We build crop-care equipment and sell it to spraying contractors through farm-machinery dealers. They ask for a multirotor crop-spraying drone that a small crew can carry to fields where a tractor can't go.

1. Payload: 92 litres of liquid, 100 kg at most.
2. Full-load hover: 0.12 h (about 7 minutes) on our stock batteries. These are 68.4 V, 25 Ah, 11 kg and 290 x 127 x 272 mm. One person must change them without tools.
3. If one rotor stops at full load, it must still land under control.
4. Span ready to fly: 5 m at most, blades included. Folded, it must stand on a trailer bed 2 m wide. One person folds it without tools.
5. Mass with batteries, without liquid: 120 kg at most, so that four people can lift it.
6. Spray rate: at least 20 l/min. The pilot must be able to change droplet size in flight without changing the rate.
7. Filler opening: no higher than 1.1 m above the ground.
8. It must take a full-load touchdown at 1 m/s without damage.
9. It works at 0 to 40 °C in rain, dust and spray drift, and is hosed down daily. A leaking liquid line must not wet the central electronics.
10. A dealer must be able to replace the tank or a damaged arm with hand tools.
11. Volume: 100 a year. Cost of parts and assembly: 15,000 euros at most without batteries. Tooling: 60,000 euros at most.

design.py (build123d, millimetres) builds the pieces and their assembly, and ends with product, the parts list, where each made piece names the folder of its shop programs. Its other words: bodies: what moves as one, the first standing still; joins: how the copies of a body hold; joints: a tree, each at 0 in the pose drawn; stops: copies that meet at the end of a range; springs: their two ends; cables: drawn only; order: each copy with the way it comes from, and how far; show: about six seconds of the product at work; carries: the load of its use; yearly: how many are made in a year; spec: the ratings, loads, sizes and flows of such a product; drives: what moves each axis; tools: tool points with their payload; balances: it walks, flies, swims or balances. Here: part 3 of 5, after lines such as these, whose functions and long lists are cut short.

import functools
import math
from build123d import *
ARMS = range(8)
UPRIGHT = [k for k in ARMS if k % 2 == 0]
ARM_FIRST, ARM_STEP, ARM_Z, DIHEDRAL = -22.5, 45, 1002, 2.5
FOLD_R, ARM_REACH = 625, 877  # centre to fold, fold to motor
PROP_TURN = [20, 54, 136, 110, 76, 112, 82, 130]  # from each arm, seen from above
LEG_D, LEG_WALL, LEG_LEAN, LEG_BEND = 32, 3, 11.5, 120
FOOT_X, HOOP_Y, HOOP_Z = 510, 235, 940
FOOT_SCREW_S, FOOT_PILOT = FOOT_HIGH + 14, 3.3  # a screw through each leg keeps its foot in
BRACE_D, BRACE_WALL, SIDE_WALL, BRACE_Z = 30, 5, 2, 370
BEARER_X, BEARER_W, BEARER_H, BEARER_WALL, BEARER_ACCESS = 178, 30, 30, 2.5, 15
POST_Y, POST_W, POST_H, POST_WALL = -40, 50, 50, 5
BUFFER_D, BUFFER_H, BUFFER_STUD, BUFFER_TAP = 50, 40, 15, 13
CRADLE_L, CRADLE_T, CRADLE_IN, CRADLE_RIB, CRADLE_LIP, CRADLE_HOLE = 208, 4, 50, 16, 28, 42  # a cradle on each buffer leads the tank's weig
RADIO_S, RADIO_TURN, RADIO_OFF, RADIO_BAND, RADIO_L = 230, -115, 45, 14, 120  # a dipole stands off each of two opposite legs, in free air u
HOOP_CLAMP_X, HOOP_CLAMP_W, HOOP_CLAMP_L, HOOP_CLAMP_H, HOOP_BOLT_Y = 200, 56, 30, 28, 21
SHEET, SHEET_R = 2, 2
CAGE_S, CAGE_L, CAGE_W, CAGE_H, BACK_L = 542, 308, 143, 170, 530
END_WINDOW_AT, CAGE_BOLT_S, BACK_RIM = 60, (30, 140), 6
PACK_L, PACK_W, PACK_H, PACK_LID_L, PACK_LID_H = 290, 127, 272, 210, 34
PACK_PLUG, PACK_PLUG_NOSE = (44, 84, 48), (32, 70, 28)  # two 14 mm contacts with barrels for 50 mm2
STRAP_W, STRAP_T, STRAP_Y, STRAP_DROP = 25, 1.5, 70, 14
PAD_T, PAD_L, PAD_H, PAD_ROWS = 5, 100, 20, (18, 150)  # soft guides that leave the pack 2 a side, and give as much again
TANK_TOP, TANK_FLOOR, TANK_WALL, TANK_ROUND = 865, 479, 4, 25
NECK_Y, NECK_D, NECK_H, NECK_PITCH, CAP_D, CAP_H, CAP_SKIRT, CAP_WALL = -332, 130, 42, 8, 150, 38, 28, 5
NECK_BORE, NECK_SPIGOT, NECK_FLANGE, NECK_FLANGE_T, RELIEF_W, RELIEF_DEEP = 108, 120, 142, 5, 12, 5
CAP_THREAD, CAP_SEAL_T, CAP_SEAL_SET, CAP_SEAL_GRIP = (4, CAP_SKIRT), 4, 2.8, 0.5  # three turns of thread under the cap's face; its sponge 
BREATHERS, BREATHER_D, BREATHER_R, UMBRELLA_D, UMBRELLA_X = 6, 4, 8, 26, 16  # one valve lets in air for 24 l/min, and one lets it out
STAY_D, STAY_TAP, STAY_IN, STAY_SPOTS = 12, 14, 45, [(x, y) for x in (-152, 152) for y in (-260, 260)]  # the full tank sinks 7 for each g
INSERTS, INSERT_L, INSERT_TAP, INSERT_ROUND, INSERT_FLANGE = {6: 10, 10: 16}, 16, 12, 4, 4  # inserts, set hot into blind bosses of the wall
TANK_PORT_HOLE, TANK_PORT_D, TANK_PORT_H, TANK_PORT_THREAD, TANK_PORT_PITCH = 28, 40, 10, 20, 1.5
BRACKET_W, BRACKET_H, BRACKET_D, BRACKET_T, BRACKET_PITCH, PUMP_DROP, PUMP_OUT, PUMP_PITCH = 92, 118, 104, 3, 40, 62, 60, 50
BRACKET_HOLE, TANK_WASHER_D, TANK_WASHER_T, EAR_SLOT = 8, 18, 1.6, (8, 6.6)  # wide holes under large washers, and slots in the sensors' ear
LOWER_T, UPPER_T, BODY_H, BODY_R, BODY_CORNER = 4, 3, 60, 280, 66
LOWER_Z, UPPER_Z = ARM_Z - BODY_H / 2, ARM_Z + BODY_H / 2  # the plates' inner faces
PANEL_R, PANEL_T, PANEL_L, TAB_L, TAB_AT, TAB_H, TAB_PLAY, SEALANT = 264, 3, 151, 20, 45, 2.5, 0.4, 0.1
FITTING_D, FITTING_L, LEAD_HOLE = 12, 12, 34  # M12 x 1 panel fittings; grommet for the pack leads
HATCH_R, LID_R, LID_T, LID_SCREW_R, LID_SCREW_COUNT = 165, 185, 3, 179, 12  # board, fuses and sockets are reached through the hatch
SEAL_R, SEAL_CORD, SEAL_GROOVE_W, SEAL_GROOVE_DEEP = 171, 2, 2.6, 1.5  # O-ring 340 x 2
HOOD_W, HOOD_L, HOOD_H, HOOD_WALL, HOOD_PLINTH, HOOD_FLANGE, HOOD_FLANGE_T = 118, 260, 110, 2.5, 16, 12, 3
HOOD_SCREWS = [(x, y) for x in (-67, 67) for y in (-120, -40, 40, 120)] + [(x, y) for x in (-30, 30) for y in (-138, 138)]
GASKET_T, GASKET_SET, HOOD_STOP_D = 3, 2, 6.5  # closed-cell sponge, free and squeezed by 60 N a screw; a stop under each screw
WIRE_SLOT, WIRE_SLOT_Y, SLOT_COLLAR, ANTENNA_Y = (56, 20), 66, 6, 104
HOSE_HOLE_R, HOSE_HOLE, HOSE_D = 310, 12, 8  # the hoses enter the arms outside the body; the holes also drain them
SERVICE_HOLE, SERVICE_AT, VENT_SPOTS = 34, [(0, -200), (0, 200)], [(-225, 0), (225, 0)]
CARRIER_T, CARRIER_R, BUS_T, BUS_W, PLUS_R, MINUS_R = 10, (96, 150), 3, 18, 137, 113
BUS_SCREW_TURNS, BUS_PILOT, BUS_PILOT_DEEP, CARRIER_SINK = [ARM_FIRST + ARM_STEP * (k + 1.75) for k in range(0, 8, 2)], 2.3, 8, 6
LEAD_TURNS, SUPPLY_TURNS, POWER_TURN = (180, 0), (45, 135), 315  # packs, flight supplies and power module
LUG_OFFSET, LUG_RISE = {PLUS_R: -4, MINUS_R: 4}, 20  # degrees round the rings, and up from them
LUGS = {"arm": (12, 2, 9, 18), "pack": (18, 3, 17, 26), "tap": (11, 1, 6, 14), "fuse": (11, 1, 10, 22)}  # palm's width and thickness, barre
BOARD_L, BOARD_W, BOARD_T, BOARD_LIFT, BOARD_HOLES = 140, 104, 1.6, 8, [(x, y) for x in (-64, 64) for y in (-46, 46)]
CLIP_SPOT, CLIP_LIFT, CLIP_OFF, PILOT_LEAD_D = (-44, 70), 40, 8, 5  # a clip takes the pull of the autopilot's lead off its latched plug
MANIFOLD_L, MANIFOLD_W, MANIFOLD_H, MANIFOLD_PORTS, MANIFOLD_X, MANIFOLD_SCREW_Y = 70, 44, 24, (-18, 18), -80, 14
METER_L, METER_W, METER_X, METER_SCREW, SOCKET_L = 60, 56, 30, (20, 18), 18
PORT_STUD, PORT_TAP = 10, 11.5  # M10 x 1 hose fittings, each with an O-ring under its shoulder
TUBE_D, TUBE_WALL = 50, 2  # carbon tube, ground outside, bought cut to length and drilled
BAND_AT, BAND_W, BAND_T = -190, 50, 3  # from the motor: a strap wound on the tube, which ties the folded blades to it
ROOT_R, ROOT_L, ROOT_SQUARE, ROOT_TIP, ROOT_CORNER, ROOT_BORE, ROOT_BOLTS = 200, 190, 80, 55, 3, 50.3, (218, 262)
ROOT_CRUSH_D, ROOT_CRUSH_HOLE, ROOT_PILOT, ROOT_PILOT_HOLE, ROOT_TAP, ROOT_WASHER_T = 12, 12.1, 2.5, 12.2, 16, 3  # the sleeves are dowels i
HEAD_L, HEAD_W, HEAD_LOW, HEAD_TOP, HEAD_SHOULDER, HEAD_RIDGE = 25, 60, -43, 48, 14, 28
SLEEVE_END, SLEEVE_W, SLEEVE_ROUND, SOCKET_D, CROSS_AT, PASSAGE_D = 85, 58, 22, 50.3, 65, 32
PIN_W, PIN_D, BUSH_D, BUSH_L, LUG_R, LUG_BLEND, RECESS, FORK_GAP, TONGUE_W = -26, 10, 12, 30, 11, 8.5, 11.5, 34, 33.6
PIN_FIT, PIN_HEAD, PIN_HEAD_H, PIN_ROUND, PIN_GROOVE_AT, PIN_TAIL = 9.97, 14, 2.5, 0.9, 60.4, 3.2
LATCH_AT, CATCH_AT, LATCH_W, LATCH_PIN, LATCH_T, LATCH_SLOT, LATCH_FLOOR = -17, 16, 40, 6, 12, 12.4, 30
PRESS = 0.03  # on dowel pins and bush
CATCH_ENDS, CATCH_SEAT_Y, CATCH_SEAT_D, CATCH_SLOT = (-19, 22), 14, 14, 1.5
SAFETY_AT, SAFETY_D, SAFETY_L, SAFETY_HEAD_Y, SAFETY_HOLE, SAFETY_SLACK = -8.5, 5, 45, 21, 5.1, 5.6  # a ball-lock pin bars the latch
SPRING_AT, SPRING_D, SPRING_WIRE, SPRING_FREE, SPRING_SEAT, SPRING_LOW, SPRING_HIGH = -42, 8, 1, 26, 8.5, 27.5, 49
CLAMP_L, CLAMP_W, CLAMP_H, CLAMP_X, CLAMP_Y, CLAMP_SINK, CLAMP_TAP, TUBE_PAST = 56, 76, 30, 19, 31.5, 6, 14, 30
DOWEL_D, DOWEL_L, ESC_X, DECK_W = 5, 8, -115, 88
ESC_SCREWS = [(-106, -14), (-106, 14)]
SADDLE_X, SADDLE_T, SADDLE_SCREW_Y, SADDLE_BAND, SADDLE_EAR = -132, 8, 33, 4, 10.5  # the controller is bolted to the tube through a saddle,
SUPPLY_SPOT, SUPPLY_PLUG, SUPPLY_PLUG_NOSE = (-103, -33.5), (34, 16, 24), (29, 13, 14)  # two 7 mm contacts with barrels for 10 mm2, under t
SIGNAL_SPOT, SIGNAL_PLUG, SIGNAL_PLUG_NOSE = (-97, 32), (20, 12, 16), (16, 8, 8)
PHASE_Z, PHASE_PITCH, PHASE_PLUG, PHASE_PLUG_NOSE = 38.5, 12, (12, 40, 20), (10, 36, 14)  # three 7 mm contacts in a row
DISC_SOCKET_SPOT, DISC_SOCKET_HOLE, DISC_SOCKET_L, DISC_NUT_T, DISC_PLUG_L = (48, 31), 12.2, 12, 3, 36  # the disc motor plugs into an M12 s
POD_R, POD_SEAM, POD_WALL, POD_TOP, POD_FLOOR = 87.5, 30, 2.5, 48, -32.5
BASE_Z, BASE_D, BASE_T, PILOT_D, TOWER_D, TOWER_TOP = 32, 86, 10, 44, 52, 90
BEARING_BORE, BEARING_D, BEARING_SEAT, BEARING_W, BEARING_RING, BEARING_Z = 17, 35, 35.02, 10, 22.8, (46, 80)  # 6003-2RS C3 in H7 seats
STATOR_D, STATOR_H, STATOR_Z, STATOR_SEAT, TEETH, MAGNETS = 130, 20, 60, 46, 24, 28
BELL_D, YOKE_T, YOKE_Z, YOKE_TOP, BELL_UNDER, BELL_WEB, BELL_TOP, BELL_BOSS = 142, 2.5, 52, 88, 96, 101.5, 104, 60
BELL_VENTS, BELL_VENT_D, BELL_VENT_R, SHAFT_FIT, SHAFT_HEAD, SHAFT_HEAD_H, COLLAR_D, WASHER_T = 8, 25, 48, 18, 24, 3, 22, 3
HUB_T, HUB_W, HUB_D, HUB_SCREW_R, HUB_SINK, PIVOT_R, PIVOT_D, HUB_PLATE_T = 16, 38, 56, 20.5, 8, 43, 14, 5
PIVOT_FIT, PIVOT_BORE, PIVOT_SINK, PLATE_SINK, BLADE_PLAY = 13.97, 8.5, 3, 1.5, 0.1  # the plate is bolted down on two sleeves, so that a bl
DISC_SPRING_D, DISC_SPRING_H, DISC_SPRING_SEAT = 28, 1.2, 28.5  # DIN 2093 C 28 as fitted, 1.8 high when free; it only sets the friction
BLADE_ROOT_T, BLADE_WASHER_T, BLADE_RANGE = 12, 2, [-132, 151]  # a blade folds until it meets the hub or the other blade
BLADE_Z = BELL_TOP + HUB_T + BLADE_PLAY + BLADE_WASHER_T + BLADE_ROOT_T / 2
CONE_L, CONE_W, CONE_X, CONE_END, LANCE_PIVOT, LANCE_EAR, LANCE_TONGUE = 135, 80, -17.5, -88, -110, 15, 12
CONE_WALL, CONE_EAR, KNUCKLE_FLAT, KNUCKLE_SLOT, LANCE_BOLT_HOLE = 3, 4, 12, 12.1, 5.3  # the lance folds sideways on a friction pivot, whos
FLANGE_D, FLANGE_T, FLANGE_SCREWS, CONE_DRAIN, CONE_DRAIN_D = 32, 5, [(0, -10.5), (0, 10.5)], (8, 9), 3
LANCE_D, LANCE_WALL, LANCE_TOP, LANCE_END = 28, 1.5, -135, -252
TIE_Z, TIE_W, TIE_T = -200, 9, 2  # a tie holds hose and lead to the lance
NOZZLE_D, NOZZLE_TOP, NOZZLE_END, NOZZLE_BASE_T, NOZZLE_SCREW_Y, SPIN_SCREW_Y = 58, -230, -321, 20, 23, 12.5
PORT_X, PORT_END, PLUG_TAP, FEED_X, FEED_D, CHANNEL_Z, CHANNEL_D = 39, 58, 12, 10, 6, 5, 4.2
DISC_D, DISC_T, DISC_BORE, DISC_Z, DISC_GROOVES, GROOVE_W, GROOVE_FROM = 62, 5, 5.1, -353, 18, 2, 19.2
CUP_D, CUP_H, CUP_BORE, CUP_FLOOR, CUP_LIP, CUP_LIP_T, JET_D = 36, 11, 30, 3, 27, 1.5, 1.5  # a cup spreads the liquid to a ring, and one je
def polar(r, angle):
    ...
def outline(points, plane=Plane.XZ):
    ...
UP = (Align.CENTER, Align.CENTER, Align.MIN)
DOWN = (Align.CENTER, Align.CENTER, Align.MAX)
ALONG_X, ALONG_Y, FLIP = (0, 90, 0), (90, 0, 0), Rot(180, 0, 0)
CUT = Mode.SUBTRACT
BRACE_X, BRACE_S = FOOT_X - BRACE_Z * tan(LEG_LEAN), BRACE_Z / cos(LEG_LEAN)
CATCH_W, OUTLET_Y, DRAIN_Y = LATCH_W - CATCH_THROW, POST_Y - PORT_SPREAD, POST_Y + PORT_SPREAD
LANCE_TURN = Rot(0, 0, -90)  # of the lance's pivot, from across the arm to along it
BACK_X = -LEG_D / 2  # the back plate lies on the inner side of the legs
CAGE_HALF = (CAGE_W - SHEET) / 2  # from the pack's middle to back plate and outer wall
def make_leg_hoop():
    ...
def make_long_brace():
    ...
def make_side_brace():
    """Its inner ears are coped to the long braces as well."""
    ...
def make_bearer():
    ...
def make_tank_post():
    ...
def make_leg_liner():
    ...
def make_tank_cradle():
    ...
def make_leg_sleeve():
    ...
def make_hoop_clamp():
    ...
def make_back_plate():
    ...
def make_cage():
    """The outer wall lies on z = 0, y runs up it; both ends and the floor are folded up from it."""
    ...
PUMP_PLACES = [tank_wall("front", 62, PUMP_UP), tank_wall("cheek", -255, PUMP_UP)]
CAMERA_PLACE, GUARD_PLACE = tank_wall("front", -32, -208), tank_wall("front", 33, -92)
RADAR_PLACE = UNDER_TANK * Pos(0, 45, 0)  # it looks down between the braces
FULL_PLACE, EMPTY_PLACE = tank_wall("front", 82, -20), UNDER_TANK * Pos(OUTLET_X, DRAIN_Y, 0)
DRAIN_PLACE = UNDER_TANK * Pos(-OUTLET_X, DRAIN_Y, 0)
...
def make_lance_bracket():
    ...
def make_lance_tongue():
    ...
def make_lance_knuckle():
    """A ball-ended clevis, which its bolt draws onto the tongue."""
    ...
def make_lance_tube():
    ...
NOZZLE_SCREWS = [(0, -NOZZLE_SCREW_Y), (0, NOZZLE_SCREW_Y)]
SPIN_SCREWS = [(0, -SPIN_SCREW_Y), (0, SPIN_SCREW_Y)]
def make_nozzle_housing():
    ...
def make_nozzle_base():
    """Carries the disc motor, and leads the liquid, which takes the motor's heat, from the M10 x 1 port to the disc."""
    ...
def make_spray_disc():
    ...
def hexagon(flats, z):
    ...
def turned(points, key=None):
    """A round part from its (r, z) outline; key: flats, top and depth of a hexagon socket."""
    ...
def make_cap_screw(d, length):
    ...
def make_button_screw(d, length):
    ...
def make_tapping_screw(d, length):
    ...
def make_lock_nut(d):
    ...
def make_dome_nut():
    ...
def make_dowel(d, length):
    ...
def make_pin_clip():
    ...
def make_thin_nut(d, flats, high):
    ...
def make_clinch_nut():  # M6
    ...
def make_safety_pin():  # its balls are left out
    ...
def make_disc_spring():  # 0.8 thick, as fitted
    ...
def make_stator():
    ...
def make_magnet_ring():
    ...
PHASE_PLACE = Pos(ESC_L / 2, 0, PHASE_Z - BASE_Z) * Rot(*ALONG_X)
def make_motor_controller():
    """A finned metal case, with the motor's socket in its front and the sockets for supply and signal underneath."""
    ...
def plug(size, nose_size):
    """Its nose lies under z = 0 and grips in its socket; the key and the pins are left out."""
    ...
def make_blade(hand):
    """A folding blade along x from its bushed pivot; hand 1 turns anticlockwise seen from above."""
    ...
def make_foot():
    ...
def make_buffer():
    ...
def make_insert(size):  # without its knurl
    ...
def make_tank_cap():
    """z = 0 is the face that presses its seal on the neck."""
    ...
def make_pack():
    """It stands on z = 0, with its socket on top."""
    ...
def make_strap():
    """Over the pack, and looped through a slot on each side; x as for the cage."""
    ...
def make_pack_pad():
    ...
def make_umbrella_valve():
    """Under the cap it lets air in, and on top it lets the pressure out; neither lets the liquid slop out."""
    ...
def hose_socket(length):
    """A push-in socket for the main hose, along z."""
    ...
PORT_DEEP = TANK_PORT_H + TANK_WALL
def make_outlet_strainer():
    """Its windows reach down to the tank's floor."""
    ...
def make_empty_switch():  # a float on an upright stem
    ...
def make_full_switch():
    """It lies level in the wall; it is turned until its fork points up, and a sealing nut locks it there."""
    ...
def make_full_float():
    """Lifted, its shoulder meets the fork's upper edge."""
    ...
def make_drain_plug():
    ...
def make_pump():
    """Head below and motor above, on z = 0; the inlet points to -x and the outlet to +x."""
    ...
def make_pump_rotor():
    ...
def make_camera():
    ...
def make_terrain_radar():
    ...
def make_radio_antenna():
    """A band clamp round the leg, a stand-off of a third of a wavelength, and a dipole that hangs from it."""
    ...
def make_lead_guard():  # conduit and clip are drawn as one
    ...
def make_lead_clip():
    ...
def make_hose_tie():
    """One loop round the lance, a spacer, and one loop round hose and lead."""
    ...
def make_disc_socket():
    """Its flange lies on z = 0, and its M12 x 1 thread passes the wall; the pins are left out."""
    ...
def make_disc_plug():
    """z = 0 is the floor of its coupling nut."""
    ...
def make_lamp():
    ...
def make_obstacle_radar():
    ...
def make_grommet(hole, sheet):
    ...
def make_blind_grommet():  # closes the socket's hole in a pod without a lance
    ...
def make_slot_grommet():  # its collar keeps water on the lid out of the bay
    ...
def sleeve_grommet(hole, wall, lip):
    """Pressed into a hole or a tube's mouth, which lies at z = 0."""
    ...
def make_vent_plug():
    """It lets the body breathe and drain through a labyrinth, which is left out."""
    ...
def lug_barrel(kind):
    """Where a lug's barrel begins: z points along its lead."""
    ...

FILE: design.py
def make_lug(kind):
    """A flat palm with an M6 hole, and a sleeved barrel that is crimped on its lead."""
    wide, thick, d, length = LUGS[kind]
    with BuildPart() as part:
        with BuildSketch():
            Circle(wide / 2)
            Rectangle(lug_barrel(kind).position.X + d / 4, 0.8 * d, align=(Align.MIN, Align.CENTER))
            Circle(3.2, mode=CUT)
        extrude(amount=thick)
        with Locations(lug_barrel(kind)):
            Cylinder(d / 2, length, align=UP)
    return part.part


def make_pillar(high):
    with BuildPart() as part:
        extrude(hexagon(5.5, 0), amount=high)
        Cylinder(1.5, LOWER_T, align=DOWN)
        with Locations((0, 0, high)):
            Cylinder(1.5, 6, align=DOWN, mode=CUT)
    return part.part


def finned(w, length, high, fins):
    with BuildPart() as part:
        with BuildSketch():
            RectangleRounded(w, length, 5)
        extrude(amount=high)
        if fins:
            with Locations((0, 0, high)), GridLocations(6, 0, fins, 1):
                Box(2, length - 14, 6, align=UP)
    return part.part


def make_satellite_antenna():
    return turned([(0, -12), (3, -12), (3, 0), (8, 0), (8, 4), (5, 6), (5, 42), (15, 46), (14, 98), (10, 103), (0, 103)])


def make_flow_meter():
    """Two inlets on its far side and an outlet at z = 0, all for the main hose; it lies on its flat side."""
    with BuildPart() as part:
        with BuildSketch():
            RectangleRounded(MANIFOLD_H, METER_W, 5)
        extrude(amount=METER_L)
        with Locations((0, -12, METER_L), (0, 12, METER_L), FLIP):
            add(hose_socket(SOCKET_L))
            Cylinder(4.5, 2 * SOCKET_L, mode=CUT)
        with Locations((0, 0, METER_L - 16)):
            Box(9, 33, 9, mode=CUT)
            Cylinder(4.5, METER_L, align=DOWN, mode=CUT)
        with Locations(*[(0, side * METER_SCREW[1], METER_SCREW[0]) for side in (-1, 1)]):
            Cylinder(2.25, MANIFOLD_H, rotation=ALONG_X, mode=CUT)
    return part.part


def make_main_fitting():
    with BuildPart() as part:
        add(hose_socket(SOCKET_L))
        Cylinder(FITTING_D / 2, FITTING_L, align=DOWN)
        Cylinder(4.25, FITTING_L, align=DOWN, mode=CUT)
    return part.part


def make_hose_fitting():
    return turned([(3, -PORT_STUD), (5, -PORT_STUD), (5, 0), (7.5, 0), (7.5, 16), (6, 16), (6, 19), (4, 19), (4, 4), (3, 4)])


def make_check_valve():
    """Its stem swivels in a push-in fitting that stands on z = 0, and pulls out of it."""
    stem = HOSE_D / 2 + 0.025
    with BuildPart() as part:
        revolve(outline([(0, 4), (stem - 0.5, 4), (stem, 4.5), (stem, 21), (7, 21), (7, 34), (9, 36), (9, 60), (6, 62), (6, 70), (0, 70)]), Axis.Z)
        with Locations((0, 0, 48)):
            Cylinder(8, 14, rotation=ALONG_X, align=UP)
        with Locations((12, 0, 48)):
            Cone(17, 11, 16, rotation=ALONG_X, align=UP)
        with Locations((0, 0, 70)):
            Cylinder(2.5, 70, align=DOWN, mode=CUT)
            Cylinder(HOSE_D / 2, 12, align=DOWN, mode=CUT)
    return part.part


def make_disc_motor():
    with BuildPart() as part:
        revolve(outline([(4.05, 0), (18, 0), (18, 52), (0, 52), (0, 40), (12, 40), (12, 12), (4.05, 12)]), Axis.Z)
        with Locations(*SPIN_SCREWS):
            Cylinder(1.5, 7, align=UP, mode=CUT)
    return part.part


def make_disc_spindle():
    end = DISC_Z - NOZZLE_END
    return turned([(0, end - 5), (2.5, end - 5), (2.5, end + CUP_FLOOR), (4, end + CUP_FLOOR), (4, 12.1), (11.5, 12.1), (11.5, 39.9), (0, 39.9)])


# ---------------------------------------------------------------- places

def arm(k):
    return Pos(0, 0, ARM_Z) * Rot(0, 0, ARM_FIRST + ARM_STEP * k)


def fold(k):
    return arm(k) * Pos(FOLD_R, 0, 0)


def outer(k):
    return fold(k) * Pos(0, 0, PIN_W) * Rot(0, -DIHEDRAL, 0) * Pos(0, 0, -PIN_W)


def hand(k):
    return 1 if k % 2 == 0 else -1


def tube(k):
    return outer(k) * Rot(90 - 90 * hand(k), 0, 0)


def pod(k):
    return tube(k) * Pos(ARM_REACH, 0, 0)


def rotor(k):
    return pod(k) * Rot(0, 0, hand(k) * PROP_TURN[k])


def pivot(k, b):
    return rotor(k) * Rot(0, 0, 180 * b) * Pos(PIVOT_R, 0, BLADE_Z)


def lance_pivot(k):
    return pod(k) * LANCE_TURN


def leg(side, y=0):
    """At a foot: x points outward and z up the leg."""
    return Rot(0, 0, 90 - 90 * side) * Pos(FOOT_X, y, 0) * Rot(0, -LEG_LEAN, 0)


def cage(side):
    return leg(side) * Pos(0, 0, CAGE_S)


def pack(side):
    return cage(side) * Pos(BACK_X + CAGE_HALF, 0, SHEET)


def side_panel(turn):
    """On a panel's outer face, z outward."""
    return Rot(0, 0, turn) * Pos(PANEL_R, 0, ARM_Z) * Plane.YZ.location


def pump(p):
    """The two pumps face opposite ways, with their outlets toward each other."""
    return p * Pos(0, BRACKET_T - PUMP_DROP, PUMP_OUT) * Rot(-90, 0, 0) * Rot(0, 0, 180 * PUMP_PLACES.index(p))


def terminal(r, turn):
    """On a ring, x outward."""
    return Rot(0, 0, turn + LUG_OFFSET[r]) * Pos(r, 0, BUS_Z + BUS_T)


SIDES = (-1, 1)
TO_X, TO_Y = Rot(0, 90, 0), Rot(-90, 0, 0)
INWARD = Plane((0, 0, 0), x_dir=(0, -1, 0), z_dir=(-1, 0, 0)).location  # sheet pieces of the cage: their y runs up the leg
BUS_Z, DECK_Z, LID_Z = LOWER_Z + CARRIER_T, UPPER_Z + UPPER_T, UPPER_Z + UPPER_T + LID_T
PLATE_TOP = BLADE_ROOT_T / 2 + BLADE_WASHER_T + HUB_PLATE_T  # from a blade's middle plane
MANIFOLD_PLACE = Pos(MANIFOLD_X, 0, LOWER_Z - LOWER_T - MANIFOLD_H / 2)

INLET_PLACE, METER_PLACE = MANIFOLD_PLACE * Pos(MANIFOLD_L / 2, 0, 0) * TO_X, MANIFOLD_PLACE * Pos(METER_X - MANIFOLD_X, 0, 0) * TO_X
PORT_PLACES = [MANIFOLD_PLACE * Pos(x, side * MANIFOLD_W / 2, 0) * Rot(-90 * side, 0, 0) for x, side in zip(MANIFOLD_PORTS[::-1] + MANIFOLD_PORTS, (1, 1, -1, -1))]
CAGE_BOLTS = [cage(side) * Pos(0, y, s) * TO_X for side in SIDES for y in (-HOOP_Y, HOOP_Y) for s in CAGE_BOLT_S]
CROSS_PLACES = [p for k in ARMS for p in (fold(k) * Pos(-CROSS_AT, 0, 0), outer(k) * Pos(CROSS_AT, 0, 0))]
LAMP_TURNS, RADAR_TURNS = (45, 135, 225, 315), (90, 270)
ROOT_ENDS = [arm(k) * Rot(turn, 0, 0) * Pos(r, 0, BODY_H / 2 + t) for turn, t in ((180, LOWER_T), (0, UPPER_T)) for k in ARMS for r in ROOT_BOLTS]
ROOT_UNDER = 29.6  # the root's cone at the hose's hole
TAP_TURNS = (*SUPPLY_TURNS, POWER_TURN)
LUG_PLACES = {"arm": [terminal(r, ARM_TURNS[k]) for k in ARMS for r in TERMINALS], "pack": [terminal(r, turn) for turn in LEAD_TURNS for r in TERMINALS],
              "tap": [terminal(MINUS_R, turn) for turn in TAP_TURNS], "fuse": [terminal(PLUS_R, turn) for turn in TAP_TURNS]}
OUT_OF_PORT = Pos(0, 0, TANK_PORT_H)
PAD_PLACES = [pack(side) * Rot(0, 0, turn) * Pos(CAGE_L / 2 - SHEET if turn % 180 else CAGE_HALF, 0, z) for side in SIDES for turn in (180, 0, 90, 270) for z in PAD_ROWS]
CAP_PLACE = NECK_PLACE * Pos(0, 0, NECK_H + CAP_SEAL_SET)
SUPPLY_SIZE, POWER_SIZE, RECEIVER_SIZE = (40, 50, 18), (62, 80, 26), (30, 70, 18)
*SUPPLY_PLACES, POWER_PLACE = [Rot(0, 0, turn) * Pos(216, 0, LOWER_Z) for turn in TAP_TURNS]
PILOT_PLACE, RECEIVER_PLACE, CLIP_PLACE = Pos(-12, 0, LID_Z), Pos(38, 0, LID_Z), Pos(*CLIP_SPOT, LOWER_Z + CLIP_LIFT)
RADIO_PLACES = [leg(side, -HOOP_Y) * Pos(0, 0, RADIO_S) * Rot(0, 0, RADIO_TURN) for side in SIDES]
FOOT_SCREWS = [leg(side, end * HOOP_Y) * Pos(0, end * LEG_D / 2, FOOT_SCREW_S) * Rot(-90 * end, 0, 0) for side in SIDES for end in SIDES]
ON_SADDLE, IN_BOWL = Pos(SADDLE_X - SADDLE_T / 2, 0, 0) * Plane.YZ.location, Pos(*DISC_SOCKET_SPOT, POD_FLOOR + POD_WALL) * FLIP

if __name__ == "__main__":
    hoop, liner, long_brace, side_brace, bearer, post, hoop_clamp = make_leg_hoop(), make_leg_liner(), make_long_brace(), make_side_brace(), make_bearer(), make_tank_post(), make_hoop_clamp()
    back_plate, cage_box, stay, pump_bracket, plain_panel, lead_panel = make_back_plate(), make_cage(), make_tank_stay(), make_pump_bracket(), make_side_panel(), make_lead_panel()
    root, inner_tube, outer_tube, fork, tongue = make_arm_root(), make_inner_tube(), make_outer_tube(), make_fold_fork(), make_fold_tongue()
    fold_pin, latch, spring, motor_clamp, deck, bowl, cover = make_fold_pin(), make_fold_latch(), make_latch_spring(), make_motor_clamp(), make_pod_deck(), make_pod_bowl(), make_pod_cover()
    base, bell, shaft, spacer, washer, hub, hub_plate = make_motor_base(), make_motor_bell(), make_motor_shaft(), make_shaft_spacer(), make_shaft_washer(), make_propeller_hub(), make_hub_plate()
    lance_bracket, knuckle, lance_tube, housing, nozzle_base, disc = make_lance_bracket(), make_lance_knuckle(), make_lance_tube(), make_nozzle_housing(), make_nozzle_base(), make_spray_disc()
    stator, magnet_ring, controller, upper_blade, lower_blade = make_stator(), make_magnet_ring(), make_motor_controller(), make_blade(1), make_blade(-1)
    inner_ring, outer_ring = ring(BEARING_BORE, BEARING_RING, BEARING_W), ring(BEARING_RING + 0.4, BEARING_D, BEARING_W)
    bush, blade_washer, pivot_sleeve, clip = ring(PIN_D + 0.02, BUSH_D + PRESS, BUSH_L), ring(PIVOT_D + 0.2, HUB_W, BLADE_WASHER_T), make_pivot_sleeve(), make_pin_clip()
    foot, buffer, battery, pack_plug, strap = make_foot(), make_buffer(), make_pack(), plug(PACK_PLUG, PACK_PLUG_NOSE), make_strap()
    strainer, umbrella, pump_case, pump_rotor, hose_fitting = make_outlet_strainer(), make_umbrella_valve(), make_pump(), make_pump_rotor(), make_hose_fitting()
    lamp, radar, clinch_nut, pillar, satellite = make_lamp(), make_obstacle_radar(), make_clinch_nut(), make_pillar(BOARD_LIFT), make_satellite_antenna()
    lead_grommet, service_grommet, hose_grommet = make_grommet(LEAD_HOLE, PANEL_T), make_grommet(SERVICE_HOLE, LOWER_T), sleeve_grommet(HOSE_HOLE, 1.5, 2)
    check_valve, disc_motor, spindle, dome_nut = make_check_valve(), make_disc_motor(), make_disc_spindle(), make_dome_nut()
    tapping, foot_screw, latch_pin, dowel = make_tapping_screw(2.9, 9.5), make_tapping_screw(4.2, 13), make_dowel(LATCH_PIN, HEAD_RIDGE + 2), make_dowel(DOWEL_D, DOWEL_L)
    leg_sleeve, root_sleeve, cross_sleeve, boss, bearing_spacer, lance_tongue = make_leg_sleeve(), make_root_sleeve(), make_cross_sleeve(), make_stay_boss(), make_bearing_spacer(), make_lance_tongue()
    pad, thin_nut, disc_spring, port_grommet = make_pack_pad(), make_thin_nut(FITTING_D, 18, 6), make_disc_spring(), sleeve_grommet(TUBE_D - 2 * TUBE_WALL, 2, TUBE_WALL)
    wall_insert, seat_insert, tank_port, vent_plug, safety_pin = make_insert(6), make_insert(10), make_tank_port(), make_vent_plug(), make_safety_pin()
    tube_bung, lance_bung, band, flight_supply = make_tube_bung(), make_lance_bung(), ring(TUBE_D, TUBE_D + 2 * BAND_T, BAND_W), finned(*SUPPLY_SIZE, 0)
    supply_plug, signal_plug, phase_plug = plug(SUPPLY_PLUG, SUPPLY_PLUG_NOSE), plug(SIGNAL_PLUG, SIGNAL_PLUG_NOSE), plug(PHASE_PLUG, PHASE_PLUG_NOSE)
    cradle, saddle, saddle_strap, catch_pin, antenna, slot_grommet = make_tank_cradle(), make_controller_saddle(), make_saddle_strap(), make_catch_pin(), make_radio_antenna(), make_slot_grommet()
    disc_socket, socket_nut, disc_plug, blind_grommet, hose_tie = make_disc_socket(), make_thin_nut(FITTING_D, 14, DISC_NUT_T), make_disc_plug(), make_blind_grommet(), make_hose_tie()
    arm_lug, pack_lug, tap_lug, fused_lug = [make_lug(kind) for kind in LUGS]
    root_washer, tank_washer, lance_washer = ring(6.4, 17, ROOT_WASHER_T), ring(6.4, TANK_WASHER_D, TANK_WASHER_T), ring(5.3, 10, 1)
    channel_plug = turned([(0, -10), (2.5, -10), (2.5, 0), (0, 0)], (2.5, 0, 2))
    cap_screw, button_screw, lock_nut = functools.cache(make_cap_screw), functools.cache(make_button_screw), functools.cache(make_lock_nut)
    assembly = Compound(children=[
        *[Rot(0, 0, turn) * Pos(0, -HOOP_Y, 0) * hoop for turn in (0, 180)],  # Leg hoop
        *[Pos(0, side * HOOP_Y, BRACE_Z) * long_brace for side in SIDES],  # Long brace
        *[leg(side) * Pos(0, 0, BRACE_S) * Rot(0, 0, 90) * side_brace for side in SIDES],  # Side brace
        *[Pos(side * BEARER_X, 0, BRACE_Z) * Rot(0, 0, 90) * bearer for side in SIDES],  # Bearer
        *[leg(side, y) * Pos(0, 0, BRACE_S) * liner for side in SIDES for y in (-HOOP_Y, HOOP_Y)],  # Leg liner
        *[leg(side, y) * foot for side in SIDES for y in (-HOOP_Y, HOOP_Y)],  # Foot
        *[p * foot_screw for p in FOOT_SCREWS],  # Foot screw
        *[p * antenna for p in RADIO_PLACES],  # Radio antenna
        *[Pos(side * BEARER_X, POST_Y, POST_Z + POST_H / 2) * Rot(0, 0, 90) * post for side in SIDES],  # Tank post
        *[Pos(side * BEARER_X, POST_Y, POST_Z - BEARER_WALL) * FLIP * button_screw(8, 20) for side in SIDES],  # Post bolt
        *[Pos(side * BEARER_X, POST_Y, POST_Z + POST_WALL) * lock_nut(8) for side in SIDES],  # Post nut
        *[Pos(side * BEARER_X, POST_Y, POST_Z + POST_H) * buffer for side in SIDES],  # Buffer
        *[Pos(side * BEARER_X, POST_Y, POST_Z + POST_H - POST_WALL) * FLIP * button_screw(10, 16) for side in SIDES],  # Buffer screw
        *[Pos(side * BEARER_X, POST_Y, TANK_FLOOR - CRADLE_T) * Rot(0, 0, 90 - 90 * side) * cradle for side in SIDES],  # Tank cradle
        *[Pos(x * HOOP_CLAMP_X, y * HOOP_Y, HOOP_Z) * Rot(turn, 0, 0) * hoop_clamp for turn in (0, 180) for x in SIDES for y in SIDES],  # Hoop clamp
        *[Pos(x, y, LOWER_Z) * button_screw(6, 70) for x, y in HOOP_BOLTS],  # Hoop bolt
        *[Pos(x, y, HOOP_Z - HOOP_CLAMP_H) * FLIP * lock_nut(6) for x, y in HOOP_BOLTS],  # Hoop nut
        *[cage(side) * Pos(BACK_X, 0, 0) * INWARD * back_plate for side in SIDES],  # Back plate
        *[cage(side) * Pos(BACK_X + CAGE_W, 0, 0) * INWARD * cage_box for side in SIDES],  # Cage
        *[p * pad for p in PAD_PLACES],  # Pack pad
        *[p * Pos(0, 0, -LEG_D / 2) * leg_sleeve for p in CAGE_BOLTS],  # Leg sleeve
        *[p * Pos(0, 0, LEG_D / 2) * button_screw(6, 45) for p in CAGE_BOLTS],  # Cage bolt
        *[p * Pos(0, 0, BACK_X - BRACKET_T) * FLIP * lock_nut(6) for p in CAGE_BOLTS],  # Cage nut
        *[pack(side) * battery for side in SIDES],  # Pack
        *[pack(side) * Pos(0, 0, PACK_H) * pack_plug for side in SIDES],  # Pack plug
        *[cage(side) * Pos(0, -STRAP_Y, 0) * strap for side in SIDES],  # Strap
        make_tank(),  # Tank-1
        NECK_PLACE * make_filler_neck(),  # Filler neck-1
        CAP_PLACE * make_tank_cap(),  # Tank cap-1
        CAP_PLACE * Pos(0, 0, -CAP_SEAL_T) * make_cap_seal(),  # Cap seal-1
        CAP_PLACE * Pos(-UMBRELLA_X, 0, 0) * umbrella,  # Breather valve-1
        CAP_PLACE * Pos(UMBRELLA_X, 0, CAP_H - CAP_SKIRT) * FLIP * umbrella,  # Relief valve-1
        *[p * wall_insert for p in WALL_INSERTS],  # Wall insert
        *[p * seat_insert for p in SEAT_PLACES],  # Seat insert
        *[p * tank_port for p in TANK_PORTS],  # Tank port
        *[p * boss for p in STAY_PLACES],  # Stay boss
        *[Pos(x, y, LOWER_Z - LOWER_T) * stay for x, y in STAY_SPOTS],  # Tank stay
        *[Pos(x, y, LOWER_Z) * button_screw(6, 16) for x, y in STAY_SPOTS],  # Stay screw
        *[p * OUT_OF_PORT * strainer for p in OUTLET_PLACES],  # Outlet strainer
        FULL_PLACE * OUT_OF_PORT * make_full_switch(),  # Full switch-1
        FULL_PLACE * OUT_OF_PORT * make_full_float(),  # Full float-1
        FULL_PLACE * OUT_OF_PORT * make_thin_nut(TANK_PORT_THREAD, 27, 6),  # Switch nut-1
        EMPTY_PLACE * OUT_OF_PORT * make_empty_switch(),  # Empty switch-1
        DRAIN_PLACE * OUT_OF_PORT * make_drain_plug(),  # Drain plug-1
        *[p * pump_bracket for p in PUMP_PLACES],  # Pump bracket
        *[p * Pos(0, 0, BRACKET_T) * tank_washer for p in BRACKET_INSERTS],  # Tank washer
        *[p * Pos(0, 0, BRACKET_T + TANK_WASHER_T) * button_screw(6, 12) for p in BRACKET_INSERTS],  # Tank screw
        *[p * Pos(0, 0, BRACKET_T) * button_screw(6, 12) for p in EAR_INSERTS],  # Tank screw
        *[pump(p) * pump_case for p in PUMP_PLACES],  # Pump
        *[pump(p) * pump_rotor for p in PUMP_PLACES],  # Pump rotor
        *[pump(p) * Pos(side * PUMP_PITCH / 2, 0, -BRACKET_T) * FLIP * button_screw(5, 10) for p in PUMP_PLACES for side in SIDES],  # Pump screw
        CAMERA_PLACE * make_camera(),  # Camera-1
        GUARD_PLACE * make_lead_guard(),  # Lead guard-1
        RADAR_PLACE * make_terrain_radar(),  # Terrain radar-1
        MANIFOLD_PLACE * make_manifold(),  # Manifold-1
        *[Pos(x, y, LOWER_Z - LOWER_T - MANIFOLD_H) * FLIP * cap_screw(4, 30) for x, y in MANIFOLD_SCREWS],  # Manifold screw
        METER_PLACE * make_flow_meter(),  # Flow meter-1
        INLET_PLACE * make_main_fitting(),  # Main fitting-1
        *[p * hose_fitting for p in PORT_PLACES],  # Hose fitting
        Pos(0, 0, LOWER_Z - LOWER_T) * make_lower_plate(),  # Lower plate-1
        Pos(0, 0, UPPER_Z) * make_upper_plate(),  # Upper plate-1
        Pos(0, 0, DECK_Z) * make_hatch_lid(),  # Hatch lid-1
        Pos(0, 0, DECK_Z + SEAL_GROOVE_DEEP / 2) * Torus(SEAL_R, SEAL_CORD / 2),  # Lid seal-1
        *[Pos(x, y, LID_Z) * button_screw(3, 6) for x, y in LID_SCREWS],  # Lid screw
        *[Pos(0, side * WIRE_SLOT_Y, DECK_Z) * slot_grommet for side in SIDES],  # Slot grommet
        *[side_panel(turn) * Pos(0, 0, -PANEL_T) * plain_panel for turn in LAMP_TURNS + RADAR_TURNS],  # Side panel
        *[side_panel(turn) * Pos(0, 0, -PANEL_T) * lead_panel for turn in LEAD_TURNS],  # Lead panel
        *[side_panel(turn) * lamp for turn in LAMP_TURNS],  # Lamp
        *[side_panel(turn) * radar for turn in RADAR_TURNS],  # Obstacle radar
        *[side_panel(turn) * Pos(0, 0, -PANEL_T) * FLIP * thin_nut for turn in LAMP_TURNS + RADAR_TURNS],  # Panel nut
        *[side_panel(turn) * Pos(0, 0, -PANEL_T) * lead_grommet for turn in LEAD_TURNS],  # Lead grommet
        *[Pos(x, y, LOWER_Z - LOWER_T) * service_grommet for x, y in SERVICE_AT],  # Service grommet
        *[Pos(x, y, LOWER_Z - LOWER_T) * FLIP * vent_plug for x, y in VENT_SPOTS],  # Vent plug
        Pos(0, 0, LOWER_Z) * make_bus_carrier(),  # Bus carrier-1
        *[Pos(x, y, BUS_Z - CARRIER_SINK) * button_screw(4, 8) for x, y in CARRIER_SCREWS],  # Carrier screw
        Pos(0, 0, BUS_Z) * make_plus_ring(),  # Plus ring-1
        Pos(0, 0, BUS_Z) * make_minus_ring(),  # Minus ring-1
        *[Pos(*polar(r, a), BUS_Z + BUS_T) * tapping for r in (PLUS_R, MINUS_R) for a in BUS_SCREW_TURNS],  # Ring screw
        *[Pos(x, y, BUS_Z) * FLIP * clinch_nut for spots in TERMINALS.values() for x, y in spots],  # Terminal nut
        *[p * arm_lug for p in LUG_PLACES["arm"]],  # Arm lug
        *[p * pack_lug for p in LUG_PLACES["pack"]],  # Pack lug
        *[p * tap_lug for p in LUG_PLACES["tap"]],  # Tap lug
        *[p * fused_lug for p in LUG_PLACES["fuse"]],  # Fused lug
        *[p * Pos(0, 0, LUGS[kind][1]) * button_screw(6, 10) for kind in LUGS for p in LUG_PLACES[kind]],  # Terminal screw
        *[Pos(x, y, LOWER_Z) * pillar for x, y in BOARD_HOLES],  # Board pillar
        Pos(0, 0, LOWER_Z + BOARD_LIFT) * make_hub_board(),  # Hub board-1
        *[Pos(x, y, LOWER_Z + BOARD_LIFT + BOARD_T) * button_screw(3, 6) for x, y in BOARD_HOLES],  # Board screw
        Pos(*CLIP_SPOT, LOWER_Z) * make_pillar(CLIP_LIFT),  # Clip pillar-1
        CLIP_PLACE * make_lead_clip(),  # Lead clip-1
        CLIP_PLACE * Pos(0, 0, 1) * button_screw(3, 6),  # Clip screw-1
        POWER_PLACE * finned(*POWER_SIZE, 0),  # Power module-1
        *[p * flight_supply for p in SUPPLY_PLACES],  # Flight supply
        PILOT_PLACE * finned(62, 92, 24, 9),  # Autopilot-1
        RECEIVER_PLACE * finned(*RECEIVER_SIZE, 4),  # Receiver-1
        *[Pos(0, side * ANTENNA_Y, LID_Z) * satellite for side in SIDES],  # Satellite antenna
        *[Pos(0, side * ANTENNA_Y, DECK_Z) * FLIP * lock_nut(6) for side in SIDES],  # Antenna nut
        Pos(0, 0, LID_Z) * make_hood_gasket(),  # Hood gasket-1
        Pos(0, 0, LID_Z + GASKET_SET) * make_hood(),  # Hood-1
        *[Pos(x, y, LID_Z + GASKET_SET + HOOD_FLANGE_T) * button_screw(3, 8) for x, y in HOOD_SCREWS],  # Hood screw
        *[arm(k) * Pos(ROOT_R, 0, 0) * root for k in ARMS],  # Arm root
        *[arm(k) * inner_tube for k in ARMS],  # Inner tube
        *[arm(k) * Pos(r, 0, 0) * root_sleeve for k in ARMS for r in ROOT_BOLTS],  # Root sleeve
        *[p * root_washer for p in ROOT_ENDS],  # Root washer
        *[p * Pos(0, 0, ROOT_WASHER_T) * button_screw(6, 16) for p in ROOT_ENDS],  # Root bolt
        *[arm(k) * Pos(ROOT_R, 0, 0) * Plane.YZ.location * lance_bung for k in UPRIGHT],  # Lance bung
        *[arm(k) * Pos(ROOT_R, 0, 0) * Plane.YZ.location * tube_bung for k in ARMS if k not in UPRIGHT],  # Tube bung
        *[arm(k) * Pos(HOSE_HOLE_R, 0, -ROOT_UNDER) * FLIP * hose_grommet for k in UPRIGHT],  # Hose grommet
        *[fold(k) * fork for k in ARMS],  # Fold fork
        *[outer(k) * tongue for k in ARMS],  # Fold tongue
        *[p * Pos(0, 0, -SLEEVE_W / 2) * cross_sleeve for p in CROSS_PLACES],  # Cross sleeve
        *[p * Pos(0, 0, SLEEVE_W / 2) * button_screw(6, 70) for p in CROSS_PLACES],  # Cross bolt
        *[p * Pos(0, 0, -SLEEVE_W / 2) * FLIP * lock_nut(6) for p in CROSS_PLACES],  # Cross nut
        *[outer(k) * Pos(0, -BUSH_L / 2, PIN_W) * TO_Y * bush for k in ARMS],  # Fold bush
        *[fold(k) * Pos(0, -HEAD_W / 2, PIN_W) * TO_Y * fold_pin for k in ARMS],  # Fold pin
        *[fold(k) * Pos(0, PIN_GROOVE_AT + 0.02 - HEAD_W / 2, PIN_W) * TO_Y * clip for k in ARMS],  # Pin clip
        *[fold(k) * latch for k in ARMS],  # Fold latch
        *[fold(k) * Pos(LATCH_AT, -HEAD_RIDGE / 2 - 1, LATCH_W) * TO_Y * latch_pin for k in ARMS],  # Latch pin
        *[outer(k) * Pos(CATCH_AT, 0, CATCH_W) * TO_Y * catch_pin for k in ARMS],  # Catch pin
        *[outer(k) * Pos(CATCH_AT, CATCH_SEAT_Y, CATCH_W) * TO_Y * lock_nut(5) for k in ARMS],  # Catch nut
        *[fold(k) * Pos(SPRING_AT, 0, SPRING_LOW) * spring for k in ARMS],  # Latch spring
        *[fold(k) * Pos(SAFETY_AT, SAFETY_HEAD_Y, LATCH_W) * TO_Y * safety_pin for k in ARMS],  # Safety pin
        *[tube(k) * outer_tube for k in ARMS],  # Outer tube
        *[pod(k) * Pos(TUBE_PAST, 0, 0) * TO_X * port_grommet for k in ARMS],  # Port grommet
        *[pod(k) * Pos(BAND_AT - BAND_W / 2, 0, 0) * TO_X * band for k in ARMS],  # Blade strap
        *[pod(k) * Rot(turn, 0, 0) * motor_clamp for k in ARMS for turn in (0, 180)],  # Motor clamp
        *[pod(k) * Pos(0, 0, -CLAMP_H) * dowel for k in ARMS],  # Clamp dowel
        *[pod(k) * Pos(x, y, CLAMP_SINK - CLAMP_H) * FLIP * cap_screw(5, 65) for k in ARMS for x, y in CLAMP_SCREWS],  # Clamp screw
        *[pod(k) * Pos(0, 0, CLAMP_H) * deck for k in ARMS],  # Pod deck
        *[pod(k) * Pos(ESC_X, 0, BASE_Z) * controller for k in ARMS],  # Motor controller
        *[pod(k) * Pos(x, y, CLAMP_H) * FLIP * button_screw(4, 8) for k in ARMS for x, y in ESC_SCREWS],  # Controller screw
        *[pod(k) * ON_SADDLE * saddle for k in ARMS],  # Controller saddle
        *[pod(k) * FLIP * ON_SADDLE * saddle_strap for k in ARMS],  # Saddle strap
        *[pod(k) * Pos(x, y, -SADDLE_EAR) * FLIP * cap_screw(4, 50) for k in ARMS for x, y in SADDLE_SCREWS],  # Saddle screw
        *[pod(k) * Pos(*SUPPLY_SPOT, BASE_Z) * FLIP * supply_plug for k in ARMS],  # Supply plug
        *[pod(k) * Pos(*SIGNAL_SPOT, BASE_Z) * FLIP * signal_plug for k in ARMS],  # Signal plug
        *[pod(k) * Pos(ESC_X, 0, BASE_Z) * PHASE_PLACE * phase_plug for k in ARMS],  # Phase plug
        *[pod(k) * cover for k in ARMS],  # Pod cover
        *[pod(k) * Pos(x, y, CLAMP_H) * FLIP * tapping for k in ARMS for x, y in COVER_SCREWS],  # Cover screw
        *[pod(k) * bowl for k in ARMS],  # Pod bowl
        *[pod(k) * Pos(x, y, POD_FLOOR) * FLIP * button_screw(4, 12) for k in ARMS if k not in UPRIGHT for x, y in BOWL_SCREWS],  # Bowl screw
        *[pod(k) * IN_BOWL * blind_grommet for k in ARMS if k not in UPRIGHT],  # Blind grommet
        *[pod(k) * IN_BOWL * disc_socket for k in UPRIGHT],  # Disc socket

        *[pod(k) * IN_BOWL * Pos(0, 0, POD_WALL) * socket_nut for k in UPRIGHT],  # Socket nut
        *[pod(k) * IN_BOWL * Pos(0, 0, DISC_SOCKET_L) * disc_plug for k in UPRIGHT],  # Disc plug
        *[pod(k) * base for k in ARMS],  # Motor base
        *[pod(k) * Pos(0, 0, STATOR_Z) * stator for k in ARMS],  # Stator
        *[pod(k) * Pos(0, 0, z) * outer_ring for k in ARMS for z in BEARING_Z],  # Bearing outer ring
        *[pod(k) * Pos(0, 0, z) * inner_ring for k in ARMS for z in BEARING_Z],  # Bearing inner ring
        *[rotor(k) * magnet_ring for k in ARMS],  # Magnet ring
        *[rotor(k) * bell for k in ARMS],  # Motor bell
        *[rotor(k) * shaft for k in ARMS],  # Motor shaft
        *[rotor(k) * Pos(0, 0, TOWER_TOP) * spacer for k in ARMS],  # Shaft spacer
        *[rotor(k) * Pos(0, 0, BEARING_Z[0] + BEARING_W) * bearing_spacer for k in ARMS],  # Bearing spacer
        *[rotor(k) * Pos(0, 0, BEARING_Z[0] - WASHER_T) * washer for k in ARMS],  # Shaft washer
        *[rotor(k) * Pos(0, 0, BEARING_Z[0] - WASHER_T) * FLIP * cap_screw(6, 16) for k in ARMS],  # Shaft screw
        *[rotor(k) * Pos(0, 0, BELL_TOP) * hub for k in ARMS],  # Propeller hub
        *[rotor(k) * Pos(x, y, BELL_TOP + HUB_T - HUB_SINK) * cap_screw(5, 16) for k in ARMS for x, y in HUB_SCREWS],  # Hub screw
        *[pivot(k, b) * Pos(0, 0, z) * blade_washer for k in ARMS for b in (0, 1) for z in (-BLADE_ROOT_T / 2 - BLADE_WASHER_T, BLADE_ROOT_T / 2)],  # Blade washer
        *[pivot(k, b) * upper_blade for k in UPRIGHT for b in (0, 1)],  # Upper blade
        *[pivot(k, b) * FLIP * lower_blade for k in ARMS if k not in UPRIGHT for b in (0, 1)],  # Lower blade
        *[rotor(k) * Pos(0, 0, BLADE_Z + BLADE_ROOT_T / 2 + BLADE_WASHER_T) * hub_plate for k in ARMS],  # Hub plate
        *[pivot(k, b) * Pos(0, 0, -BLADE_ROOT_T / 2 - BLADE_WASHER_T - DISC_SPRING_H) * disc_spring for k in ARMS for b in (0, 1)],  # Blade spring
        *[rotor(k) * Pos(x, y, BELL_TOP + HUB_T - PIVOT_SINK) * pivot_sleeve for k in ARMS for x, y in PIVOTS],  # Pivot sleeve
        *[pivot(k, b) * Pos(0, 0, PLATE_TOP) * button_screw(8, 35) for k in ARMS for b in (0, 1)],  # Blade screw
        *[pod(k) * lance_bracket for k in UPRIGHT],  # Lance bracket
        *[pod(k) * Pos(x, y, POD_FLOOR - CONE_EAR) * FLIP * cap_screw(4, 16) for k in UPRIGHT for x, y in BOWL_SCREWS],  # Bracket screw
        *[lance_pivot(k) * lance_tongue for k in UPRIGHT],  # Lance tongue
        *[lance_pivot(k) * Pos(x, y, CONE_END + CONE_WALL) * button_screw(4, 8) for k in UPRIGHT for x, y in FLANGE_SCREWS],  # Tongue screw
        *[lance_pivot(k) * knuckle for k in UPRIGHT],  # Lance knuckle
        *[lance_pivot(k) * Pos(0, y, LANCE_PIVOT) * TO_Y * lance_washer for k in UPRIGHT for y in (KNUCKLE_FLAT, -KNUCKLE_FLAT - 1)],  # Lance washer
        *[lance_pivot(k) * Pos(0, KNUCKLE_FLAT + 1, LANCE_PIVOT) * TO_Y * button_screw(5, 35) for k in UPRIGHT],  # Lance bolt
        *[lance_pivot(k) * Pos(0, -KNUCKLE_FLAT - 1, LANCE_PIVOT) * TO_Y * FLIP * lock_nut(5) for k in UPRIGHT],  # Lance nut
        *[pod(k) * Pos(0, 0, LANCE_END) * lance_tube for k in UPRIGHT],  # Lance tube
        *[pod(k) * Pos(0, 0, TIE_Z) * hose_tie for k in UPRIGHT],  # Hose tie
        *[pod(k) * housing for k in UPRIGHT],  # Nozzle housing
        *[pod(k) * Pos(0, 0, NOZZLE_END - NOZZLE_BASE_T) * nozzle_base for k in UPRIGHT],  # Nozzle base
        *[pod(k) * Pos(x, y, NOZZLE_END - 3) * FLIP * tapping for k in UPRIGHT for x, y in NOZZLE_SCREWS],  # Nozzle screw
        *[pod(k) * Pos(PORT_END, 0, NOZZLE_END - NOZZLE_BASE_T + CHANNEL_Z) * TO_X * channel_plug for k in UPRIGHT],  # Channel plug
        *[pod(k) * Pos(PORT_X, 0, NOZZLE_END) * hose_fitting for k in UPRIGHT],  # Valve fitting
        *[pod(k) * Pos(PORT_X, 0, NOZZLE_END) * check_valve for k in UPRIGHT],  # Check valve
        *[pod(k) * Pos(0, 0, NOZZLE_END) * disc_motor for k in UPRIGHT],  # Disc motor
        *[pod(k) * Pos(x, y, NOZZLE_END - 3) * FLIP * cap_screw(3, 8) for k in UPRIGHT for x, y in SPIN_SCREWS],  # Disc motor screw
        *[pod(k) * Pos(0, 0, NOZZLE_END) * spindle for k in UPRIGHT],  # Disc spindle
        *[pod(k) * Pos(0, 0, DISC_Z) * disc for k in UPRIGHT],  # Spray disc
        *[pod(k) * Pos(0, 0, DISC_Z) * FLIP * dome_nut for k in UPRIGHT],  # Disc nut
    ])


# ---------------------------------------------------------------- the product

def named(piece, first, count=1):
    return [f"{piece}-{n}" for n in range(first, first + count)]


def of(k, piece, count=1, arms=ARMS):
    """The copies of a piece that belong to arm k."""
    return named(piece, list(arms).index(k) * count + 1, count)


def one(k, piece, arms=ARMS):
    return of(k, piece, 1, arms)[0]


def at(place, x=0, y=0, z=0):
    return [round(v, 3) for v in (place * Pos(x, y, z)).position]


def way(place, x=0, y=0, z=0):
    return [round(v, 6) for v in ((place * Pos(x, y, z)).position - place.position).normalized()]


def made(material, finish, **more):
    return {"material": material, "finish": finish, **more}


def bought(name, finish, grams, material=None, threads=(), **more):
    return {"bought": name, "finish": finish, "grams": grams, **({"material": material} if material else {}), **({"threads": list(threads)} if threads else {}), **more}


def thread(male, d, pitch, start, end):
    return {"male": male, "d": d, "pitch": pitch, "from": list(start), "to": list(end)}


INVERTED = [k for k in ARMS if k not in UPRIGHT]
WORLD = Location()
AL, AL_HARD, AL_SHEET, ACETAL = "aluminium 6061-T6", "aluminium 7075-T6", "aluminium 5052-H32", "acetal (POM)"
STAINLESS, SHAFT_STEEL = "stainless steel 303", "stainless steel 420"
BLACK, ANODISED, NAVY, POD_GREY, PALE, DARK = "#1b1d22 paint", "#23252c anodised aluminium", "#2b3050 anodised aluminium", "#2a2e3a plastic", "#dde0f0 plastic", "#1e2024 plastic"
SILVER = "#8a90a4 anodised aluminium"
PUMP, DISC_MOTOR = "brushless pump motor 68 V 150 W with driver and flexible impeller head, 12 l/min at 3 bar", "sealed brushless motor 12 V 60 W with driver"
LEVEL_SWITCH = "side-mounted reed level switch 5 V with hinged float, M20x1.5"
ROTOR_MOTOR = "frameless outrunner motor 130 x 20, 24 coils, 28 magnets, 60 rpm/V, 68 V 4 kW, 9 kW peak"
PANEL_THREAD = [thread(True, FITTING_D, 1, (0, 0, 0), (0, 0, -FITTING_L))]
PORT_THREAD = [thread(True, 10, 1, (0, 0, 0), (0, 0, -PORT_STUD))]
TANK_THREAD = [thread(True, TANK_PORT_THREAD, TANK_PORT_PITCH, (0, 0, 0), (0, 0, -PORT_DEEP))]
CARBON = "#2b3050 plastic"

PIECES = {
    "Leg hoop": made(AL, BLACK), "Long brace": made(AL, BLACK), "Side brace": made(AL, BLACK), "Bearer": made(AL, BLACK), "Leg liner": made(AL, "aluminium"), "Tank cradle": made(AL, "#dde0f0 paint"),
    "Tank post": made(AL, "aluminium"), "Hoop clamp": made(AL, ANODISED), "Back plate": made(AL_SHEET, BLACK), "Cage": made(AL_SHEET, "#2c2d33 paint"),
    "Tank": made("HDPE", PALE), "Tank port": made("HDPE", PALE), "Cap seal": made("foam", "black rubber"),
    "Filler neck": made("HDPE", PALE, threads=[thread(True, NECK_D, NECK_PITCH, (0, 0, NECK_H - 3), (0, 0, NECK_FLANGE_T + RELIEF_W))]),
    "Stay boss": made("HDPE", PALE), "Tank stay": made(AL, "aluminium"), "Pump bracket": made(AL_SHEET, BLACK), "Manifold": made(AL, ANODISED),
    "Leg sleeve": made(AL_HARD, "aluminium"), "Root sleeve": made(AL_HARD, "aluminium"), "Cross sleeve": made(AL_HARD, "aluminium"),
    "Lower plate": made(AL_HARD, ANODISED), "Upper plate": made(AL_HARD, SILVER), "Side panel": made(AL_SHEET, SILVER), "Lead panel": made(AL_SHEET, SILVER),
    "Hatch lid": made(AL_HARD, SILVER), "Hood": made("ASA", "#c4cce4 plastic"), "Hood gasket": made("foam", "black rubber"),
    "Bus carrier": made(ACETAL, DARK), "Plus ring": made("copper", "#b02820 paint"), "Minus ring": made("copper", BLACK), "Hub board": made("FR4", "green"),
    "Arm root": made(AL, NAVY), "Tube bung": made("rubber EPDM", "black rubber"), "Lance bung": made("rubber EPDM", "black rubber"),
    "Fold fork": made(AL_HARD, ANODISED), "Fold tongue": made(AL_HARD, ANODISED), "Fold latch": made(AL_HARD, ANODISED),
    "Fold pin": made(SHAFT_STEEL, "stainless steel"), "Catch pin": made(SHAFT_STEEL, "stainless steel"), "Latch spring": made("stainless steel 304", "stainless steel"),
    "Motor clamp": made(AL, "aluminium"), "Pod deck": made(AL_SHEET, "aluminium"), "Pod bowl": made("ASA", POD_GREY), "Pod cover": made("ASA", POD_GREY),
    "Controller saddle": made(AL, "aluminium"), "Saddle strap": made(AL, "aluminium"), "Motor base": made(AL, ANODISED), "Motor bell": made(AL, ANODISED), "Motor shaft": made(SHAFT_STEEL, "stainless steel"),
    "Bearing spacer": made(AL_HARD, "aluminium"), "Shaft spacer": made(STAINLESS, "stainless steel"), "Shaft washer": made(STAINLESS, "stainless steel"),
    "Propeller hub": made(AL_HARD, ANODISED), "Hub plate": made(AL_HARD, ANODISED), "Pivot sleeve": made(STAINLESS, "stainless steel"),
    "Lance bracket": made("PA6-GF30", DARK), "Lance tongue": made(AL_HARD, ANODISED), "Lance knuckle": made(AL_HARD, ANODISED), "Lance tube": made(AL, ANODISED),
    "Nozzle housing": made("PA6-GF30", POD_GREY), "Nozzle base": made(AL, ANODISED), "Spray disc": made(ACETAL, DARK),
}
for piece_name, piece in PIECES.items():
    piece["folder"] = piece_name.lower().replace(" ", "_")
# Screws that go into metal without a lock nut or thread locker are bought with a locking patch.
PIECES |= {name: {"bought": standard} for name, standard in {
    "Post bolt": "ISO7380 M8x20", "Post nut": "ISO7040 M8", "Buffer screw": "ISO7380 M10x16", "Foot screw": "TAPPING 4.2x13",
    "Hoop bolt": "ISO7380 M6x70", "Hoop nut": "ISO7040 M6", "Cage bolt": "ISO7380 M6x45", "Cage nut": "ISO7040 M6",
    "Stay screw": "ISO7380 M6x16", "Tank screw": "ISO7380 M6x12", "Pump screw": "ISO7380 M5x10", "Manifold screw": "ISO4762 M4x30",
    "Carrier screw": "ISO7380 M4x8", "Ring screw": "TAPPING 2.9x9.5", "Board screw": "ISO7380 M3x6", "Clip screw": "ISO7380 M3x6", "Hood screw": "ISO7380 M3x8",
    "Lid screw": "ISO7380 M3x6", "Lid seal": "ORING 340x2", "Panel nut": "ISO4035 M12x1", "Antenna nut": "ISO7040 M6", "Terminal nut": "CLINCH M6",
    "Terminal screw": "ISO7380 M6x10", "Root bolt": "ISO7380 M6x16", "Cross bolt": "ISO7380 M6x70", "Cross nut": "ISO7040 M6", "Pin clip": "DIN6799 8",
    "Latch pin": "ISO2338 6x30", "Catch nut": "ISO7040 M5", "Clamp dowel": "ISO2338 5x8", "Clamp screw": "ISO4762 M5x65",
    "Controller screw": "ISO7380 M4x8", "Saddle screw": "ISO4762 M4x50", "Cover screw": "TAPPING 2.9x9.5", "Bowl screw": "ISO7380 M4x12",
    "Bearing outer ring": "BEARING 6003", "Bearing inner ring": "BEARING 6003", "Shaft screw": "ISO4762 M6x16", "Hub screw": "ISO4762 M5x16",
    "Blade screw": "ISO7380 M8x35", "Bracket screw": "ISO4762 M4x16", "Tongue screw": "ISO7380 M4x8", "Lance bolt": "ISO7380 M5x35", "Lance washer": "ISO7089 M5", "Lance nut": "ISO7040 M5",
    "Nozzle screw": "TAPPING 2.9x9.5", "Channel plug": "ISO4026 M5x10", "Disc motor screw": "ISO4762 M3x8", "Disc nut": "DIN1587 M5"}.items()}
PIECES |= {
    "Foot": bought("domed solid rubber foot for tube 32 x 3, 60 Shore A, 150 N/mm", "black rubber", 30, "rubber"),
    "Buffer": bought("rubber buffer 50 x 40, 40 Shore A, 140 N/mm, with M10 x 15 stud and M10 socket", "black rubber", 130, "rubber",
                     [thread(True, 10, 1.5, (0, 0, BUFFER_H), (0, 0, BUFFER_H + BUFFER_STUD)), thread(False, 10, 1.5, (0, 0, 0), (0, 0, BUFFER_TAP))]),
    "Pack pad": bought("self-adhesive sponge strip 20 x 5 with a slick polyethylene facing", DARK, 2, "foam"),
    "Tank cap": bought("sprayer tank lid 130 mm with a coarse thread of three turns", "#30304a plastic", 190, "PP", [thread(False, NECK_D, NECK_PITCH, *[(0, 0, -z) for z in CAP_THREAD])]),
    "Breather valve": bought("umbrella valve 26 mm, FKM, opening at 0.5 kPa", "black rubber", 1, "rubber"),
    "Relief valve": bought("umbrella valve 26 mm, FKM, opening at 2 kPa", "black rubber", 1, "rubber"),
    "Pack": bought("lithium pack 18S 68.4 V 25 Ah 25C with protection board, thermistor, fuse, switch and CAN", "#e4e8f2 plastic", 11000),
    "Pack plug": bought("keyed anti-spark battery plug 500 A, 700 A for 30 s, with data pins", DARK, 300),
    "Strap": bought("hook-and-loop battery strap 25 mm", "#c8c8d2 fabric", 20, "fabric", flexible=True),
    "Blade strap": bought("hook-and-loop strap 50 x 600", "#45463f fabric", 14, "fabric"),
    **{name: bought(f"knurled blind heat-set insert M{d} with flange", "brass", grams, "brass C360", [thread(False, d, pitch, (0, 0, 0), (0, 0, -INSERT_TAP))])
       for name, d, pitch, grams in (("Wall insert", 6, 1, 6), ("Seat insert", 10, 1.5, 16))},
    "Outlet strainer": bought("tank outlet M20x1.5 with FKM O-ring, 50 mesh strainer and swivel elbow for 12 mm hose", PALE, 25, "PP", TANK_THREAD),
    "Empty switch": bought("upright reed float switch 5 V, M20x1.5 with FKM O-ring", DARK, 18, "PP", TANK_THREAD),
    "Full switch": bought(LEVEL_SWITCH, DARK, 18, "PP", [thread(True, TANK_PORT_THREAD, TANK_PORT_PITCH, (0, 0, 8), (0, 0, -PORT_DEEP))]),
    "Full float": bought(LEVEL_SWITCH, DARK, 4, "PP"),
    "Switch nut": bought("sealing lock nut M20x1.5 with FKM O-ring", DARK, 3, "PP", [thread(False, TANK_PORT_THREAD, TANK_PORT_PITCH, (0, 0, 0), (0, 0, 6))]),
    "Drain plug": bought("winged drain plug M20x1.5 with FKM O-ring", DARK, 9, "PP", TANK_THREAD),
    "Pump": bought(PUMP, DARK, 620, threads=[thread(False, 5, 0.8, (x, 0, 0), (x, 0, 9)) for x in (-PUMP_PITCH / 2, PUMP_PITCH / 2)]),
    "Pump rotor": bought(PUMP, "steel", 180),
    "Camera": bought("pilot camera with lamp and video outlet 12 V 5 W IP67", "#3c4058 plastic", 110),
    "Radio antenna": bought("dipole antenna 2.4 GHz on a stand-off clamp for 32 mm tube", DARK, 24),
    "Lead guard": bought("slit conduit 8 x 130 in a P-clip", DARK, 5, "PA6"),
    "Lead clip": bought("P-clip 5 mm", DARK, 0.5, "PA6"),
    "Hose tie": bought("two-loop cable tie 9 mm with spacer", DARK, 3, "PA6"),
    "Terrain radar": bought("terrain radar 24 GHz 12 V 2 W CAN IP67", PALE, 80),
    "Obstacle radar": bought("obstacle radar 77 GHz 12 V 2 W CAN IP67", DARK, 90, threads=PANEL_THREAD),
    "Lamp": bought("LED position lamp 12 V 1 W IP67", "#4a5068 plastic", 8, threads=PANEL_THREAD),
    "Flow meter": bought("electromagnetic flow meter 5 V 30 l/min with push-in sockets, two inlets and one outlet", DARK, 120),
    "Main fitting": bought("push-in fitting 12 mm, M12x1 with FKM O-ring", DARK, 10, "PP", PANEL_THREAD),
    **{name: bought("push-in fitting 8 mm, M10x1 with FKM O-ring", DARK, 8, "PP", PORT_THREAD) for name in ("Hose fitting", "Valve fitting")},
    "Lead grommet": bought("membrane grommet 34 for 3 mm sheet", "black rubber", 5, "rubber"),
